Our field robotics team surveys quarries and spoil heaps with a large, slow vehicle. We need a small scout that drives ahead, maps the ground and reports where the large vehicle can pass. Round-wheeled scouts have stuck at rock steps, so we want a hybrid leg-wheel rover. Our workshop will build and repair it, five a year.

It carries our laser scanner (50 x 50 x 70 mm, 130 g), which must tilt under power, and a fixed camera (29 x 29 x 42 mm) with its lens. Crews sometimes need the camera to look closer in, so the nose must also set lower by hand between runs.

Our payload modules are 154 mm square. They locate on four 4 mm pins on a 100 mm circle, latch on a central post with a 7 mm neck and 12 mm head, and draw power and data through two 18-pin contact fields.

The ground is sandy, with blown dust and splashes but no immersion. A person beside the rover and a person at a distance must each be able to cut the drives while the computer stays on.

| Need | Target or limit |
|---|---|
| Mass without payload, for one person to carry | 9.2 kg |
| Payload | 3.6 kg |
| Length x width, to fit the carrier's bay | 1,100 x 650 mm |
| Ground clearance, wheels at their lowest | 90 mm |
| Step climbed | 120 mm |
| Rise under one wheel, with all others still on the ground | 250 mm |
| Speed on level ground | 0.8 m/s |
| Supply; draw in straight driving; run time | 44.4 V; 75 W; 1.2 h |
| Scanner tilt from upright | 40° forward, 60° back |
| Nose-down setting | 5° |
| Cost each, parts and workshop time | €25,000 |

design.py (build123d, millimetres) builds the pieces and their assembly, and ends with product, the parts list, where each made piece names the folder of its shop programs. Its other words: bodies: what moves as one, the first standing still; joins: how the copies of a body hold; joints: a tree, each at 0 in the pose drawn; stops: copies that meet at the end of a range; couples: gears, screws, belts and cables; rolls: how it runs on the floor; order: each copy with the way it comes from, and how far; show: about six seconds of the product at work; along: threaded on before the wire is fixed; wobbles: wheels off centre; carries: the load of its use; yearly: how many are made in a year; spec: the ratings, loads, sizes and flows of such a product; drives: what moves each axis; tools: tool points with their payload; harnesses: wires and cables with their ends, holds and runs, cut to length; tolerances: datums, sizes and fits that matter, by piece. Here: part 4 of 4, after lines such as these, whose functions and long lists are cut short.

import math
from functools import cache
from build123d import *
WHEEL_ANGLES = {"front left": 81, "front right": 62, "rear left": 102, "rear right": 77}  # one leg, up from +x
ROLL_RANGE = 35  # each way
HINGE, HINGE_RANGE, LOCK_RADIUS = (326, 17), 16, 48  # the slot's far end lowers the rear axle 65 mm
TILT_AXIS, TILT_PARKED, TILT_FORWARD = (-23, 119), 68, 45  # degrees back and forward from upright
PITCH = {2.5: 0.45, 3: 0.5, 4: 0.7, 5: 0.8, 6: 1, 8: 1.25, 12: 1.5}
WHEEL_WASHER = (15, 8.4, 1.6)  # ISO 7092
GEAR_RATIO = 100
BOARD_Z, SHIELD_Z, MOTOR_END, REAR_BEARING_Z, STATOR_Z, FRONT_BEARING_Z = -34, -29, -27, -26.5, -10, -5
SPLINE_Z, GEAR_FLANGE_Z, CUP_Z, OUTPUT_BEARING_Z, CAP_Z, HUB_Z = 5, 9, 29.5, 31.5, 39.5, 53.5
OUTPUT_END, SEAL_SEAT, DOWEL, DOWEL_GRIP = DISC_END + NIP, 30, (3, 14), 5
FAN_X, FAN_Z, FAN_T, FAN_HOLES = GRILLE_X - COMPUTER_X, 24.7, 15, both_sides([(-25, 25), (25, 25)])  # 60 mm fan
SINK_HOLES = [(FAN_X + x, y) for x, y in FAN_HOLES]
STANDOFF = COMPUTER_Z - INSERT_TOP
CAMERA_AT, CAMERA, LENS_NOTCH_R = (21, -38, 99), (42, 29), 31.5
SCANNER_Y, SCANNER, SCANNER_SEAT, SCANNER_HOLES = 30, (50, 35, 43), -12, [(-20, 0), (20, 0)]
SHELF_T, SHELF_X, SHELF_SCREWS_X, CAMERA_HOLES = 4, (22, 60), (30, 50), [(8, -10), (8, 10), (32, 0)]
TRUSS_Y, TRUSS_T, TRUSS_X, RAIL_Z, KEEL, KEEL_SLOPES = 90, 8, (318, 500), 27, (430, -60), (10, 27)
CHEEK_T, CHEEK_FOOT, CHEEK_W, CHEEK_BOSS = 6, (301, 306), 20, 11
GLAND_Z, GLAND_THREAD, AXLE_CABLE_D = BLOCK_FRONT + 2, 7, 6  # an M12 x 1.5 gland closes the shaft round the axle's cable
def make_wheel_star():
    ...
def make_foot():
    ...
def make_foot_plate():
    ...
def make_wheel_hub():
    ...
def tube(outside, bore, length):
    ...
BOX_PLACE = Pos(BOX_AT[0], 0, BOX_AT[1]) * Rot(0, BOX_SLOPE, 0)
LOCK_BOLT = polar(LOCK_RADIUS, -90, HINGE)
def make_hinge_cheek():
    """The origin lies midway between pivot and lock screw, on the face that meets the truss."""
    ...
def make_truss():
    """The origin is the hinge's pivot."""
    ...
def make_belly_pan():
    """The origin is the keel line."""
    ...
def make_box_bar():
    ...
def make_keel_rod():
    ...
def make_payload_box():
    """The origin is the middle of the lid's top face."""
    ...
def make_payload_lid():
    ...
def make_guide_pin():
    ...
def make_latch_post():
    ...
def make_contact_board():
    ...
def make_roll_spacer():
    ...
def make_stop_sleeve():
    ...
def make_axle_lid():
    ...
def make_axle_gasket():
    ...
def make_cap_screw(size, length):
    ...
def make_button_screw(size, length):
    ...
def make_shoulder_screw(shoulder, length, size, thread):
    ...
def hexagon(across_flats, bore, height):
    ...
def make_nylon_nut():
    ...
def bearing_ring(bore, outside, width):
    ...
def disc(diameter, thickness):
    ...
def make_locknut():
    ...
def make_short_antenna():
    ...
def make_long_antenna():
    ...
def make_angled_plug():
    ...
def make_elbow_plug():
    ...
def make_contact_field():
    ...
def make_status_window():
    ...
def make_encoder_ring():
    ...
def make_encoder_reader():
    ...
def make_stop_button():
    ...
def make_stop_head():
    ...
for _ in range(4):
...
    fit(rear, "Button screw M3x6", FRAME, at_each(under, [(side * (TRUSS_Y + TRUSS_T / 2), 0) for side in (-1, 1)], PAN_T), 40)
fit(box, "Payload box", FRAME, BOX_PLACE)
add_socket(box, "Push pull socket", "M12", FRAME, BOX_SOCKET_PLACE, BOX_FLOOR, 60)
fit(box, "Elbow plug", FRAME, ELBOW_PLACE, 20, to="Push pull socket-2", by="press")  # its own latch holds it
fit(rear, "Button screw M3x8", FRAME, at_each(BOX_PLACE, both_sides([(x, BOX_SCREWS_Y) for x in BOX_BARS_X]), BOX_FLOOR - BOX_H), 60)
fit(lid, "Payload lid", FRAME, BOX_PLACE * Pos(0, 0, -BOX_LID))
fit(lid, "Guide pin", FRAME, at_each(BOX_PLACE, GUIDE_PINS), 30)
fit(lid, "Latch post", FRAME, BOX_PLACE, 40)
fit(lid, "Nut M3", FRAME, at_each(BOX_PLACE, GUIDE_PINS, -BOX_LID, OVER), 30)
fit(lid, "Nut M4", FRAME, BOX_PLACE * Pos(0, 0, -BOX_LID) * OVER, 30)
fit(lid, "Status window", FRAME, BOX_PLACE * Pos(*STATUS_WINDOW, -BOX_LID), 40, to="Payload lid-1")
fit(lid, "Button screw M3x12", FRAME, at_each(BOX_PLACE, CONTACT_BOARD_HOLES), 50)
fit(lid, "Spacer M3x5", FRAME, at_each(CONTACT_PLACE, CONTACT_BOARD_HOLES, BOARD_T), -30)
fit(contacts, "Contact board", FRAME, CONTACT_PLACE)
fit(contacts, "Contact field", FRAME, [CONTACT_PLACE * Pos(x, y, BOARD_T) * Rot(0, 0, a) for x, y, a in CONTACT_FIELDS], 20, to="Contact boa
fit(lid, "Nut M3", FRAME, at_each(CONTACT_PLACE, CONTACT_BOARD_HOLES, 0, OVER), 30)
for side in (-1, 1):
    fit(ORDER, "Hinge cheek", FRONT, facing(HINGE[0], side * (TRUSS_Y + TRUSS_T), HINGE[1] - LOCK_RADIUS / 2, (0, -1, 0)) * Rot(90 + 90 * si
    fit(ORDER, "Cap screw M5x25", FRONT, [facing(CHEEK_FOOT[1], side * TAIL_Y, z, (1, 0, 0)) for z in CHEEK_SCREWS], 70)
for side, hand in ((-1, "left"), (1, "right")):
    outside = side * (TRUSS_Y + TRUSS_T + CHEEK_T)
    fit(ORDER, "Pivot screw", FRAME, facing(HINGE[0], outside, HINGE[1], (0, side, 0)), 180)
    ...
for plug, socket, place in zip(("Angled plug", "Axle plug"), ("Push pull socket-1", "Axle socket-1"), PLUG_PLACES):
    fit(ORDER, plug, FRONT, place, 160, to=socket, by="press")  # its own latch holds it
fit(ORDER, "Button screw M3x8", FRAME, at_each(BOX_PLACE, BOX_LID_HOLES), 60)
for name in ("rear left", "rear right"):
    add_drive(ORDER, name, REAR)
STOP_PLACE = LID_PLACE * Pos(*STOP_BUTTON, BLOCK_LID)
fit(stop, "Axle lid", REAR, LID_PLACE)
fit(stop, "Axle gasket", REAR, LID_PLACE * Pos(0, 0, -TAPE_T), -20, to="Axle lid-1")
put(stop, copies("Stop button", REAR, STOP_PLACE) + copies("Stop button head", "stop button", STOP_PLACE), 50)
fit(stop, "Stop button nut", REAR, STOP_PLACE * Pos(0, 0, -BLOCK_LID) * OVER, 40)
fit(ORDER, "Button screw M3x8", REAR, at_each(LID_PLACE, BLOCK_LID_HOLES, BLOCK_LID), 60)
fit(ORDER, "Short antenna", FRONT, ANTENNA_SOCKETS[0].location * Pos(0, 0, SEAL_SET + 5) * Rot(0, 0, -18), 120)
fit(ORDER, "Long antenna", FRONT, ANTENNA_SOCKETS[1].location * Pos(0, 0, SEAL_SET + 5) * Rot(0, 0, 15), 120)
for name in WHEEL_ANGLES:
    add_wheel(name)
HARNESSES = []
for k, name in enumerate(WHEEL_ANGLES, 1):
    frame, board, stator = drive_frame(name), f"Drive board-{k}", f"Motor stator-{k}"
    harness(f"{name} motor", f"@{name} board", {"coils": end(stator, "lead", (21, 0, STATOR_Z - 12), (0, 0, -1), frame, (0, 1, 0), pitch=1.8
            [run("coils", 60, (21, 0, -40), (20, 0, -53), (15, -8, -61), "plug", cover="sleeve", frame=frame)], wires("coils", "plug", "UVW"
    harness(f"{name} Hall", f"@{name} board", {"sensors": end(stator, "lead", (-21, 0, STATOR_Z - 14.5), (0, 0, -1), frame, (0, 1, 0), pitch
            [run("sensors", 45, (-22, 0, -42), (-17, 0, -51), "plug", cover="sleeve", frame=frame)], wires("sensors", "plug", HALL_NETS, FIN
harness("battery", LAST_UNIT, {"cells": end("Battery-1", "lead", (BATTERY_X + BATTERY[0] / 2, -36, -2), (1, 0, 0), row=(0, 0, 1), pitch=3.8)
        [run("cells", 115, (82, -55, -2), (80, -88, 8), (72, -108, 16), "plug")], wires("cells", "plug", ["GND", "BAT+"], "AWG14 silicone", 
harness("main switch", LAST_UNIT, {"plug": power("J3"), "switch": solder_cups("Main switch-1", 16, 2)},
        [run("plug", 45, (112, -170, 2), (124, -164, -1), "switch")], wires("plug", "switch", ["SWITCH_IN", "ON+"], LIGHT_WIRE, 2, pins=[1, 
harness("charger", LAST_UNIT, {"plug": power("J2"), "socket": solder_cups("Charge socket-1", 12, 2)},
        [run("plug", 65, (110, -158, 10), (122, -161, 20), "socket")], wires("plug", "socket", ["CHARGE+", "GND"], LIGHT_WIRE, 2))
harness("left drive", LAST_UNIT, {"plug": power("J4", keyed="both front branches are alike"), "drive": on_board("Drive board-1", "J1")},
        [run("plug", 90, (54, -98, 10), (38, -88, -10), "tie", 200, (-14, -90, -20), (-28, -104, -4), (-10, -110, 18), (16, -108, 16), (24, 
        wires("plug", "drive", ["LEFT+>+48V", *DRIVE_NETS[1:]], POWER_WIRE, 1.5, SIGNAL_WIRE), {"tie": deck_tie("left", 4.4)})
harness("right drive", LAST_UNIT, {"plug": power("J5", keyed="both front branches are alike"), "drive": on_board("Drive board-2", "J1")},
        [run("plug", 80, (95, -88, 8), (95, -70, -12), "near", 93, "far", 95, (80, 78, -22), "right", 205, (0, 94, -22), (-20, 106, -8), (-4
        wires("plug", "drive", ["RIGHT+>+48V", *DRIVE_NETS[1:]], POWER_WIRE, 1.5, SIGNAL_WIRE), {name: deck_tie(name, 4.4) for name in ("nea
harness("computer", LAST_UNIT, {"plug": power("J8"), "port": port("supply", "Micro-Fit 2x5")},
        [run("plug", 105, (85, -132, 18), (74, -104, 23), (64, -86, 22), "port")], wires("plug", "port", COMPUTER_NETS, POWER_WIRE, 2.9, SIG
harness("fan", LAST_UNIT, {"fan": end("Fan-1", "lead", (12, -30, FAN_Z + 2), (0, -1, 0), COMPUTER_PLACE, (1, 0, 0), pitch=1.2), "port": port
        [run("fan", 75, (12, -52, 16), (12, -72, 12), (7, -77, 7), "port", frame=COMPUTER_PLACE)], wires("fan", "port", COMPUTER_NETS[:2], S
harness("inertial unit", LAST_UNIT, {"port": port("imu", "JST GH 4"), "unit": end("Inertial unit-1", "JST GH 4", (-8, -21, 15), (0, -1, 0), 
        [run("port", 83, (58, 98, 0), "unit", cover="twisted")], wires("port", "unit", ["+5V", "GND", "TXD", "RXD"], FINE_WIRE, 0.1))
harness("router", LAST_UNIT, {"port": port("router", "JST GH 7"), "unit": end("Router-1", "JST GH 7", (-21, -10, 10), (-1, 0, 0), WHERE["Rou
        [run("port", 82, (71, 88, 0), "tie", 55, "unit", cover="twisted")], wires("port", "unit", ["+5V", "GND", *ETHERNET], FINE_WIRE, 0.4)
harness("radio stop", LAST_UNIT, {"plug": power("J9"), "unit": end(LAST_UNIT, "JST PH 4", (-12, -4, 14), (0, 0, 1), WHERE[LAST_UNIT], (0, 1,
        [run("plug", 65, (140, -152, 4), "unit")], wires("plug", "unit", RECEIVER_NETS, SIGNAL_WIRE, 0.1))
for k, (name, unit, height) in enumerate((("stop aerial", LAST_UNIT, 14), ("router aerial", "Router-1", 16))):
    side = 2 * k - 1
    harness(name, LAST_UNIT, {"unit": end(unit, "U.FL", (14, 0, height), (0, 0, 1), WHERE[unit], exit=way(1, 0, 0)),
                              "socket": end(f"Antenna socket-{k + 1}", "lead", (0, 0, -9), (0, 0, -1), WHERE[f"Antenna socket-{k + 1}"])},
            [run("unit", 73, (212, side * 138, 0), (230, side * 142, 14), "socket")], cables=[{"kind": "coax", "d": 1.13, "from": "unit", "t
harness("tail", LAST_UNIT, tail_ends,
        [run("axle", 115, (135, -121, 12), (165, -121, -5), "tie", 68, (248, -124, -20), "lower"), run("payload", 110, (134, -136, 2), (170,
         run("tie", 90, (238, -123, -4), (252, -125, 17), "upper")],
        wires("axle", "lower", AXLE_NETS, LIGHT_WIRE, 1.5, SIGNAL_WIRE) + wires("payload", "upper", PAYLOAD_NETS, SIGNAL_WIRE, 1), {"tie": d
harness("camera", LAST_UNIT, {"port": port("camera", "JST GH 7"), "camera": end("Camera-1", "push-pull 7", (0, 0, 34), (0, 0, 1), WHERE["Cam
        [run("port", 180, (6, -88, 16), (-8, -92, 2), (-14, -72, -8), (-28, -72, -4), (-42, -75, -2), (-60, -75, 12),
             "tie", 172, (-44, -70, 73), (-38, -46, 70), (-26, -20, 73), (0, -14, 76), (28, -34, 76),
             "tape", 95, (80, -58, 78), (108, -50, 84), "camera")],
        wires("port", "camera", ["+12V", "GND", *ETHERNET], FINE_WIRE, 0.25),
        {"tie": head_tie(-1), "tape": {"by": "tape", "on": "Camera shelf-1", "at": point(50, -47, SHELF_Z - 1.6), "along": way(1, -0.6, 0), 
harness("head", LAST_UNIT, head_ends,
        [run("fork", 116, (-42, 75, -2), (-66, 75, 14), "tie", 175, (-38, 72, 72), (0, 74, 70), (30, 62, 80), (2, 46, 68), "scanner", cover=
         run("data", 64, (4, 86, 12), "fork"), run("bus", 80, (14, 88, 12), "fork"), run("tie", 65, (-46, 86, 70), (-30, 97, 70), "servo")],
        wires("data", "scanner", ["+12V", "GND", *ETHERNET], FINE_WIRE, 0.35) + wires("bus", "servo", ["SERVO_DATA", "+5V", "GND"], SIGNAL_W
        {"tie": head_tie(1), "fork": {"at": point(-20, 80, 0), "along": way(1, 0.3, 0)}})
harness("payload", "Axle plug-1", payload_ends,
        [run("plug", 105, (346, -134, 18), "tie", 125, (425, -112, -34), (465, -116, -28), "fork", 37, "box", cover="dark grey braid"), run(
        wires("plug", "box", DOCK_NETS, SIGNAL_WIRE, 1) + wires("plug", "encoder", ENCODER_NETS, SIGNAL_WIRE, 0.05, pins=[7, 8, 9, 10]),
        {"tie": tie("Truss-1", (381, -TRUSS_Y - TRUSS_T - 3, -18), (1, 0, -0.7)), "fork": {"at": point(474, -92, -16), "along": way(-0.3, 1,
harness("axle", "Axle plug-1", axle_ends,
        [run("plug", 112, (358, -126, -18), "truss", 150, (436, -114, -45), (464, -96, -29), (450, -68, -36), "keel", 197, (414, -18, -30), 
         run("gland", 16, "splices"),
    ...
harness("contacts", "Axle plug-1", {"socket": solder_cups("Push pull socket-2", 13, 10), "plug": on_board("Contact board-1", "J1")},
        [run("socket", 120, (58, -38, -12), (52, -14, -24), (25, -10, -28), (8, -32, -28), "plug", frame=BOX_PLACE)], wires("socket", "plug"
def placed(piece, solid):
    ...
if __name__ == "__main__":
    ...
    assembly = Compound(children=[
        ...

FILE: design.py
        *placed("Cap screw M6x20", make_cap_screw(6, 20)),  # Cap screw M6x20
        *placed("Stop sleeve", make_stop_sleeve()),  # Stop sleeve
        *placed("Roll bearing outer ring", bearing_ring(29.2, 37, 7)),  # Roll bearing outer ring
        *placed("Roll bearing inner ring", bearing_ring(25, 28.8, 7)),  # Roll bearing inner ring
        *placed("Roll spacer", make_roll_spacer()),  # Roll spacer
        *placed("Encoder ring", make_encoder_ring()),  # Encoder ring
        *placed("Locknut", make_locknut()),  # Locknut
        *placed("Encoder reader", make_encoder_reader()),  # Encoder reader
        *placed("Frame dowel", disc(*DOWEL)),  # Frame dowel
        *placed("Truss", make_truss()),  # Truss
        *placed("Box bar", make_box_bar()),  # Box bar
        *placed("Keel rod", make_keel_rod()),  # Keel rod
        *placed("Button screw M4x16", make_button_screw(4, 16)),  # Button screw M4x16
        *placed("Belly pan", make_belly_pan()),  # Belly pan
        *placed("Payload box", make_payload_box()),  # Payload box
        *placed("Elbow plug", make_elbow_plug()),  # Elbow plug
        *placed("Payload lid", make_payload_lid()),  # Payload lid
        *placed("Guide pin", make_guide_pin()),  # Guide pin
        *placed("Latch post", make_latch_post()),  # Latch post
        *placed("Nut M3", hexagon(5.5, 3, 2.4)),  # Nut M3
        *placed("Nut M4", hexagon(7, 4, 3.2)),  # Nut M4
        *placed("Status window", make_status_window()),  # Status window
        *placed("Button screw M3x12", make_button_screw(3, 12)),  # Button screw M3x12
        *placed("Contact board", make_contact_board()),  # Contact board
        *placed("Contact field", make_contact_field()),  # Contact field
        *placed("Hinge cheek", make_hinge_cheek()),  # Hinge cheek
        *placed("Cap screw M5x25", make_cap_screw(5, 25)),  # Cap screw M5x25
        *placed("Pivot screw", make_shoulder_screw(8, CHEEK_T, 6, 8)),  # Pivot screw
        *placed("Lock bolt", make_shoulder_screw(8, 12, 6, 11)),  # Lock bolt
        *placed("Washer M6", tube(12, 6.4, 1.6)),  # Washer M6
        *placed("Nylon nut", make_nylon_nut()),  # Nylon nut
        *placed("Cap screw M6x16", make_cap_screw(6, 16)),  # Cap screw M6x16
        *placed("Angled plug", make_angled_plug()),  # Angled plug
        *placed("Axle plug", make_angled_plug()),  # Axle plug
        *placed("Axle lid", make_axle_lid()),  # Axle lid
        *placed("Axle gasket", make_axle_gasket()),  # Axle gasket
        *placed("Stop button", make_stop_button()),  # Stop button
        *placed("Stop button head", make_stop_head()),  # Stop button head
        *placed("Stop button nut", tube(20, 16, 4)),  # Stop button nut
        *placed("Short antenna", make_short_antenna()),  # Short antenna
        *placed("Long antenna", make_long_antenna()),  # Long antenna
        *placed("Wheel hub", make_wheel_hub()),  # Wheel hub
        *placed("Wheel star", make_wheel_star()),  # Wheel star
        *placed("Foot", make_foot()),  # Foot
        *placed("Foot plate", make_foot_plate()),  # Foot plate
        *placed("Wheel washer", tube(*WHEEL_WASHER)),  # Wheel washer
        *placed("Cap screw M8x25", make_cap_screw(8, 25)),  # Cap screw M8x25
    ])


# ---------------------------------------------------------------- product

def thread(size, start, end, male=False, pitch=None):
    """From point to point, or from height to height on the z axis."""
    start, end = ([0, 0, p] if isinstance(p, (int, float)) else list(p) for p in (start, end))
    return {"male": male, "d": size, "pitch": pitch or PITCH[size], "from": start, "to": end}


def bought(name, material, finish, grams, *threads, **more):
    return {"bought": name, "material": material, "finish": finish, "grams": grams, **({"threads": list(threads)} if threads else {}), **more}


ALLOY, STRONG_ALLOY, BRIGHT, BLACK = "aluminium 6061-T6", "aluminium 7075-T6", "aluminium", "#1b1b1d anodised aluminium"
MADE = {
    (ALLOY, BRIGHT): ["Deck insert", "Tapped insert", "Drive mount", "Nose post", "Tail block", "End shield", "Bench bar", "Idler bracket", "Camera shelf", "Tilt sleeve",
                      "Axle block", "Axle lid", "Axle tube", "Roll housing", "Roll spacer", "Box bar", "Keel rod", "Payload box", "Payload lid", "Grille", "Bench spacer", "Magnet cup"],
    (ALLOY, BLACK): ["Side brace", "Drive can", "Motor housing", "Gear housing", "Seal cap", "Servo bracket", "Cradle", "Bench plate"],
    (ALLOY, "#4a3a30 anodised aluminium"): ["Tie tube"],
    (ALLOY, "#b09a45 anodised aluminium"): ["Foot plate"],
    (STRONG_ALLOY, "dark grey anodised aluminium"): ["Output shaft"],
    (STRONG_ALLOY, BRIGHT): ["Wheel hub", "Cross member", "Truss", "Hinge cheek", "Stop post", "Striker", "Roll shaft"],
    ("aluminium 5052-H32", BRIGHT): ["Belly pan"],
    ("stainless steel 420", "stainless steel"): ["Guide pin"],
    ("stainless steel 303", "stainless steel"): ["Rotor shaft", "Latch post"],
    ("alloy steel 42CrMo4", "blackened steel"): ["Clamp disc"],
    ("spring steel", "blackened steel"): ["Cup washer"],
    ("ASA", "#2c2d31 plastic"): ["Hull"],
    ("ASA", "#ee8632 plastic"): ["Cover"],
    ("G10 laminate", "#1d1d1f plastic"): ["Wheel star"],  # black glass-cloth epoxy plate, EP GC 201 to IEC 60893
    ("rubber NR", "#5c4842 rubber"): ["Foot"],
    ("rubber EPDM", "black rubber"): ["Stop sleeve", "Keeper pad"],
    ("phenolic laminate", "#b9a553 plastic"): ["Lower skin", "Upper skin"],
    ("foam", "white foam"): ["Lower core", "Upper core"],  # rigid PMI core foam of 75 kg/m3, not a soft one
    ("foam", "black foam"): ["Can gasket", "Axle gasket", "Fan collar", "Battery pad", "Grille tape"],  # soft closed-cell EPDM sponge
    ("PA12", "grey plastic"): ["Battery tray"],
    ("PA12", "#2c2d31 plastic"): ["Socket boss"],
    ("FR4", "green"): ["Drive board", "Power board", "Contact board"],
}
PIECES = {name: {"folder": name.lower().replace(" ", "_"), "material": material, "finish": finish} for (material, finish), names in MADE.items() for name in names}
for name in PLACES:
    for kind, standard in (("Cap screw ", "ISO4762 "), ("Button screw ", "ISO7380 ")):
        if name.startswith(kind):
            PIECES[name] = {"bought": name.replace(kind, standard), "finish": "stainless steel"}
for size in ("M3", "M9", "M12", "SMA"):
    PIECES[f"Sealing washer {size}"] = bought(f"flat rubber sealing washer for {size}, 1 thick, EPDM", "rubber", "black rubber", 0.1)
for kind, size, weights in (("Rotor", "6800-2RS, 10 x 19 x 5", (2, 3.3)), ("Tilt", "608-2RS, 8 x 22 x 7", (4, 8)), ("Roll", "6805-2RS, 25 x 37 x 7", (9, 13))):
    PIECES |= {f"{kind} bearing {ring} ring": bought(f"sealed deep groove ball bearing {size}", "bearing steel", "ground steel", grams) for ring, grams in zip(("inner", "outer"), weights)}

MOTOR = "frameless torque motor 50 x 8, bore 26, 0.25 N m at 3.4 A, 48 V, Hall sensors"
REDUCER = "strain wave reducer, cup component set 14, 100 to 1, 7.8 N m, Oldham hub with keyed 8 mm bore, cup for 6 M4 and 2 dowels"
ROLLERS = "crossed roller bearing 25 x 41 x 8, split outer ring, 3.83 kN"
SERVO_UNIT = "serial bus servo, standard case, 270 deg, 2 N m, 5 V, reports its 12-bit output angle, with disc horn"
PROCESSOR = "computer, 1.7 GHz processor module on a 95 x 125 carrier with fused outputs, servo bus, two isolated 60 V CAN ports and heat sink, 12 V 25 W"
ENCODER = "magnetic encoder ring and reader 38, bore 25, absolute, CAN, 10 to 60 V"
STOP_UNIT = "emergency stop button 16 mm, 24 mm head, twist release, 1 NC, 60 V 1 A, IP65 with panel seal"
PIECES |= {
    "Motor stator": bought(MOTOR, "laminated steel and copper", "copper", 84.5),
    "Motor rotor": bought(MOTOR, "steel ring with neodymium magnets", "nickel", 32.5),
    "Circular spline": bought(REDUCER, "cast iron", "grey steel", 45),
    "Flexspline": bought(REDUCER, "alloy steel", "bright steel", 18),
    "Wave generator": bought(REDUCER, "bearing steel", "bright steel", 27),
    "Output bearing outer ring": bought(ROLLERS, "bearing steel", "ground steel", 29),
    "Output bearing inner ring": bought(ROLLERS, "bearing steel", "ground steel", 21),
    "Shaft seal": bought("rotary shaft seal 30 x 40 x 7, type A, nbr", "rubber", "black rubber", 8.5),
    "Wave washer": bought("wave spring washer for bearing 626, 18.6 x 15.3 x 0.25, free height 1.8, 25 N at 1", "spring steel", "bright steel", 0.2, flexible=True),
    "Cap O ring": {"bought": "ORING 41x1"},
    "Housing O ring": {"bought": "ORING 56x1"},
    "Pilot O ring": {"bought": "ORING 59x1"},
    "Tube O ring": {"bought": "ORING 50x1"},
    "Roll shaft O ring": {"bought": "ORING 24x1"},
    "Encoder magnet": {"bought": "MAGNET 6x2.5"},  # magnetised across its diameter
    "Gear screw": {"bought": "ISO4762 M3x12", "finish": "blackened steel"},  # class 12.9
    "Cup screw": {"bought": "ISO4762 M4x20", "finish": "blackened steel"},  # class 12.9 at 4.5 N m
    "Cup dowel": bought("hardened dowel pin 3 m6 x 14, steel, ISO 8734", "hardened steel, 60 HRC", "ground steel", 0.78),
    "Frame dowel": bought("hardened dowel pin 3 m6 x 14, stainless C1, ISO 8734", "hardened stainless steel, 50 HRC", "stainless steel", 0.77),
    "Angle rod": bought("ground shaft 3 f8 x 65, austenitic stainless", "stainless steel", "stainless steel", 3.6),
    "Bridge chip": bought("three-phase motor bridge DRV8332, HSOP-36 with its slug up", "epoxy and copper", "black plastic", 2),
    "Gap pad": bought("thermal gap pad 11 x 16 x 2, 6 W/m K", "silicone", "grey rubber", 1.1),
    "Nut M3": {"bought": "ISO4032 M3"},
    "Nut M4": {"bought": "ISO4032 M4"},
    "Nylon nut": {"bought": "ISO7040 M6"},
    "Washer M6": {"bought": "ISO7089 M6"},
    "Rivet": bought("semi-tubular rivet DIN 6791 3 x 5, stainless", "stainless steel", "stainless steel", 0.4, set=True),
    "Key": bought("parallel key DIN 6885 A 2 x 2 x 6", "steel", "bright steel", 0.2),
    "Circlip": bought("shaft circlip DIN 471 8 x 0.8, groove 7.6 x 0.9", "spring steel", "blackened steel", 0.2, flexible=True),
    "Wheel washer": bought("small washer ISO 7092 M8, 8.4 x 15 x 1.6, stainless", "stainless steel", "stainless steel", 1.5),
    "Locknut": bought("bearing locknut KM5, M25 x 1.5", "steel", "bright steel", 25, thread(25, 0, 7, pitch=1.5)),
    "Spacer M2.5x5": bought("aluminium round spacer M2.5 x 5, plain, outside 5", "aluminium", BRIGHT, 0.2),
    "Spacer M3x5": bought("aluminium round spacer M3 x 5, plain, outside 6", "aluminium", BRIGHT, 0.3),
    "Standoff M3x45": bought("male-female hexagon standoff M3 x 45 + 6, aluminium", "aluminium", BRIGHT, 3.1, thread(3, 0, -6, True), thread(3, STANDOFF, STANDOFF - 8)),
    "Pivot screw": bought("shoulder screw 8 x 6, M6 x 8, stainless", "stainless steel", "stainless steel", 9.5, thread(6, -CHEEK_T, -CHEEK_T - 8, True)),
    "Lock bolt": bought("shoulder screw 8 x 12, M6 x 11, stainless", "stainless steel", "stainless steel", 12, thread(6, -12, -23, True)),
    "Latch": bought("rubber draw latch strap with two open eyes, 32 mm between them when free", "rubber", "black rubber", 6),
    "Latch keeper": bought("pin bracket for a rubber draw latch, stainless", "stainless steel", "stainless steel", 5),
    "Latch foot": bought("pin bracket for a rubber draw latch, glass-filled nylon", "pa6, glass-filled", "black plastic", 1),
    "Cover gasket": bought("self-adhesive soft EPDM sponge profile 8 x 11, one corner rounded, 1.75 m off the roll", "foam", "black foam", 17),
    "Filter cloth": bought("water-repellent polyester filter mesh, 100 micron, 82 x 84", "fabric", "black fabric", 0.6),
    "Cable gland": bought("cable gland M12 x 1.5, cable 3 to 6.5 mm, nylon, IP68", "pa6", "light grey plastic", 3.5, thread(12, 0, -GLAND_THREAD, True)),
    "Grommet": bought("rubber grommet for a 16 mm hole, 16 x 12, 1.5 mm panel", "rubber", "black rubber", 1),
    "Tie mount": bought("self-adhesive cable tie mount 12.5 x 12.5", "pa6", "white plastic", 0.3),
    "Vent": bought("pressure vent M6 with pull pin", "pa6", "#e6e0cc plastic", 3, thread(6, 0, -4, True)),
    "Status window": bought("flush indicator lens 14 in a bezel 26 x 2", "PC", "#c9ccce plastic", 1.3),
    "Battery": bought("lithium polymer battery 12S, 44.4 V 2.1 Ah, with protection board, balancer and thermistor", "lithium polymer", "blue plastic", 620),
    "Battery strap": bought("hook-and-loop strap 20 x 300", "fabric", "black fabric", 4, flexible=True),
    "Computer": bought(PROCESSOR, "FR4", "green", 150),
    "Heat sink": bought(PROCESSOR, "aluminium", BRIGHT, 95, *[thread(3, (*p, FAN_Z), (*p, FAN_Z - 8)) for p in SINK_HOLES]),
    "Fan": bought("axial fan 60 x 60 x 15, 12 V 1.6 W, 28 m3/h", "pbt, glass-filled", "black plastic", 41),
    "Inertial unit": bought("inertial attitude and heading unit 57 x 42 x 24, 5 V 0.5 W", "aluminium", "orange paint", 55),
    "Router": bought("wireless router module 2.4 GHz, 150 Mbit/s, with Bluetooth hand control link, 5 V 2 W", "ABS", "white plastic", 35),
    "Stop receiver": bought("UHF radio stop receiver 868 MHz, 12 V 0.5 W, 1 NC contact", "ABS", "grey plastic", 25),
    "Scanner": bought("laser scanner 50 x 50 x 70, 270 deg, 905 nm, Ethernet, 12 V 4 W", "aluminium and PC", "#141416 plastic", 130,
                      *[thread(3, (*p, 0), (*p, 7)) for p in SCANNER_HOLES]),
    "Camera": bought("industrial Ethernet camera 29 x 29 x 42, C mount, 12 V 3 W", "aluminium", BRIGHT, 88, thread(25.4, 13, 7, pitch=0.794),
                     *[thread(3, (y, -CAMERA[1] / 2, -x), (y, 5.5 - CAMERA[1] / 2, -x)) for x, y in CAMERA_HOLES]),
    "Lens": bought("wide-angle C-mount lens, 118.6 deg", "aluminium and glass", "#18181a paint", 150, thread(25.4, 0, -4, True, 0.794)),
    "Camera plug": bought("push-pull cable plug, 7 pins, straight", "brass", "nickel", 12),
    "Servo case": bought(SERVO_UNIT, "pa6, glass-filled", "black plastic", 58.8),
    "Servo output": bought(SERVO_UNIT, "brass", "brass", 1.2),
    "Servo horn": bought(SERVO_UNIT, "aluminium", BLACK, 2),
    "Encoder ring": bought(ENCODER, "steel", "dark grey steel", 20),
    "Encoder reader": bought(ENCODER, "pbt", "black plastic", 6),
    "Stop button": bought(STOP_UNIT, "pa6", "#d9c060 plastic", 10, thread(16, 0, -10, True, 1)),
    "Stop button head": bought(STOP_UNIT, "pa6", "#c8382c plastic", 5),
    "Stop button nut": bought(STOP_UNIT, "pa6", "grey plastic", 1.5, thread(16, 0, 4, pitch=1)),
    "Main switch": bought("rotary panel switch M12, on-off, 60 V 3 A", "pa6", "black plastic", 10, thread(12, 0, -16, True, 1)),
    "Push pull socket": bought("push-pull panel socket M12, 10 pins of 0.5 mm for AWG26, 60 V 2.5 A", "aluminium", "chrome", 7, thread(12, 0, -13, True, 1)),
    "Axle socket": bought("push-pull panel socket M12, 8 pins of 0.7 mm for AWG22, 60 V 5 A", "aluminium", "chrome", 7, thread(12, 0, -13, True, 1)),
    "Charge socket": bought("push-pull panel socket M9, 2 pins, 60 V 5 A", "brass", "chrome", 6, thread(9, 0, -12, True, 0.5)),
    "Panel nut M12": bought("panel nut M12 x 1, 14 across flats", "brass", "nickel", 1.2, thread(12, 0, 2.5, pitch=1)),
    "Panel nut M9": bought("panel nut M9 x 0.5, 11 across flats", "brass", "nickel", 0.7, thread(9, 0, 2, pitch=0.5)),
    "Angled plug": bought("push-pull cable plug, 10 pins, angled, 60 V 2.5 A", "aluminium", "satin chrome", 20),
    "Axle plug": bought("push-pull cable plug, 8 pins, angled, 60 V 5 A", "aluminium", "satin chrome", 20),
    "Elbow plug": bought("moulded push-pull cable plug, 10 pins, angled, 60 V 2.5 A", "pa6", "black plastic", 10),
    "Antenna socket": bought("SMA bulkhead socket with washer", "brass", "nickel", 6, thread(6.35, 0, -9, True, 0.706), thread(6.35, 4, 11, True, 0.706)),
    "Panel nut SMA": bought("SMA panel nut 1/4-36", "brass", "nickel", 0.4, thread(6.35, 0, 2, pitch=0.706)),
    "Short antenna": bought("swivel whip antenna 868 MHz, SMA", "ABS", "black plastic", 12, thread(6.35, 0, 6, pitch=0.706)),
    "Long antenna": bought("swivel whip antenna 2.4 GHz, 5 dBi, SMA", "ABS", "black plastic", 18, thread(6.35, 0, 6, pitch=0.706)),
    "Contact field": bought("spring contact block, 18 gold pins with solder tails, 2 A a pin", "pbt and brass", "#d8c890 metal", 4),
}

JOINTS = [
    {"name": "set-up hinge", "type": "hinge", "on": FRONT, "moves": FRAME, "at": point(HINGE[0], 0, HINGE[1]), "axis": way(0, 1, 0), "range": [0, HINGE_RANGE],
     "after": {"left lock": 360, "right lock": 360}, "holds_by": ["Washer M6-1", "Truss-1"], "lifted": True},
    *[{"name": f"{hand} lock", "type": "screw", "on": FRONT, "moves": f"{hand} lock nut", "at": point(LOCK_BOLT[0], side * TRUSS_Y, LOCK_BOLT[1]),
       "axis": way(0, -side, 0), "pitch": PITCH[6], "range": [0, 3600], "comes_out": True} for side, hand in ((-1, "left"), (1, "right"))],
    {"name": "axle roll", "type": "hinge", "on": FRAME, "moves": REAR, "at": point(0, 0, 0, ROLL), "axis": way(1, 0, 0),
     "range": [round(side * ROLL_RANGE + FRONT_LEAN - REAR_LEAN, 1) for side in (-1, 1)], "holds_by": "load", "lifted": True},  # uneven ground turns it; on a flat floor it must be lifted
    {"name": "scanner tilt", "type": "hinge", "on": FRONT, "moves": TILT, "at": point(0, 0, 0, HEAD), "axis": way(0, 1, 0), "range": [-TILT_PARKED - TILT_FORWARD, 2]},
    {"name": "stop button", "type": "slide", "on": REAR, "moves": "stop button", "at": point(0, 0, 0, STOP_PLACE), "axis": way(0, 0, -1, STOP_PLACE), "range": [0, 4]},
]
COUPLES, DRIVES, WHEELS = [], [{"joint": "scanner tilt", "by": ["Servo case-1", "Servo output-1"], "rated": 0.6, "peak": 1.5, "speed": 60}], []
for k, name in enumerate(WHEEL_ANGLES, 1):
    carrier, frame = (REAR, AXLE) if "rear" in name else (FRONT, Location())
    for moving, height in ((f"{name} wheel", OUTPUT_BEARING_Z + 4), (f"{name} rotor", STATOR_Z)):
        JOINTS.append({"name": moving, "type": "hinge", "on": carrier, "moves": moving, "at": point(0, 0, height, drive_frame(name)), "axis": way(0, -1, 0, frame)})
    COUPLES.append({"follows": f"{name} rotor", "drive": f"{name} wheel", "ratio": -GEAR_RATIO, "between": [f"Wave generator-{k}", f"Flexspline-{k}"], "unit": True})
    DRIVES.append({"joint": f"{name} wheel", "by": [f"Motor stator-{k}", f"Motor rotor-{k}"], "rated": 7.8, "peak": 28, "speed": 300})
    WHEELS.append([f"{name} wheel", *[copy for copy in BODIES[f"{name} wheel"] if copy.startswith("Foot-")]])

product = {
    "name": "Hybrid leg-wheel scout rover",
    "yearly": 5,
    "pieces": PIECES,
    "bodies": BODIES,
    "joins": JOINS,
    "joints": JOINTS,
    "stops": [{"joint": "axle roll", "at": JOINTS[3]["range"][1 - k], "between": [f"Striker-{k + 1}", f"Stop sleeve-{k + 1}"]} for k in (0, 1)]
             + [{"joint": "set-up hinge", "at": angle, "between": ["Truss-1", "Lock bolt-1"]} for angle in (0, HINGE_RANGE)],
    "couples": COUPLES,
    "drives": DRIVES,
    "rolls": {"along": [-1, 0, 0], "wheels": WHEELS, "wobbles": True},  # the wheels are centred, but their hubs rise and fall from leg to leg
    "tools": [{"on": "Payload lid-1", "at": point(0, 0, 0, BOX_PLACE), "payload_kg": 3.6}],
    "carries": [{"on": ["Payload lid-1"], "newtons": 36}],
    "tolerances": {"together": [["Output shaft", "Clamp disc"], ["Cross member", "Truss"]]},  # screwed together, the first pair with its cup, then reamed for their dowels and marked as sets
    "harnesses": HARNESSES,
    "order": ORDER,
    "show": [
        {"move": {"scanner tilt": -TILT_PARKED}, "seconds": 1},
        {"move": {"roll": 500, "scanner tilt": -TILT_PARKED - 35}, "seconds": 2, "steady": True},
        {"move": {"roll": 1000, "scanner tilt": 35 - TILT_PARKED}, "seconds": 2, "steady": True},
        {"move": {"axle roll": 15}, "seconds": 0.7},
        {"move": {"axle roll": 0}, "seconds": 0.7},
    ],
    "spec": {"grams": 9200, "volts": 44.4, "watts": 75, "run_hours": 1.2},
}
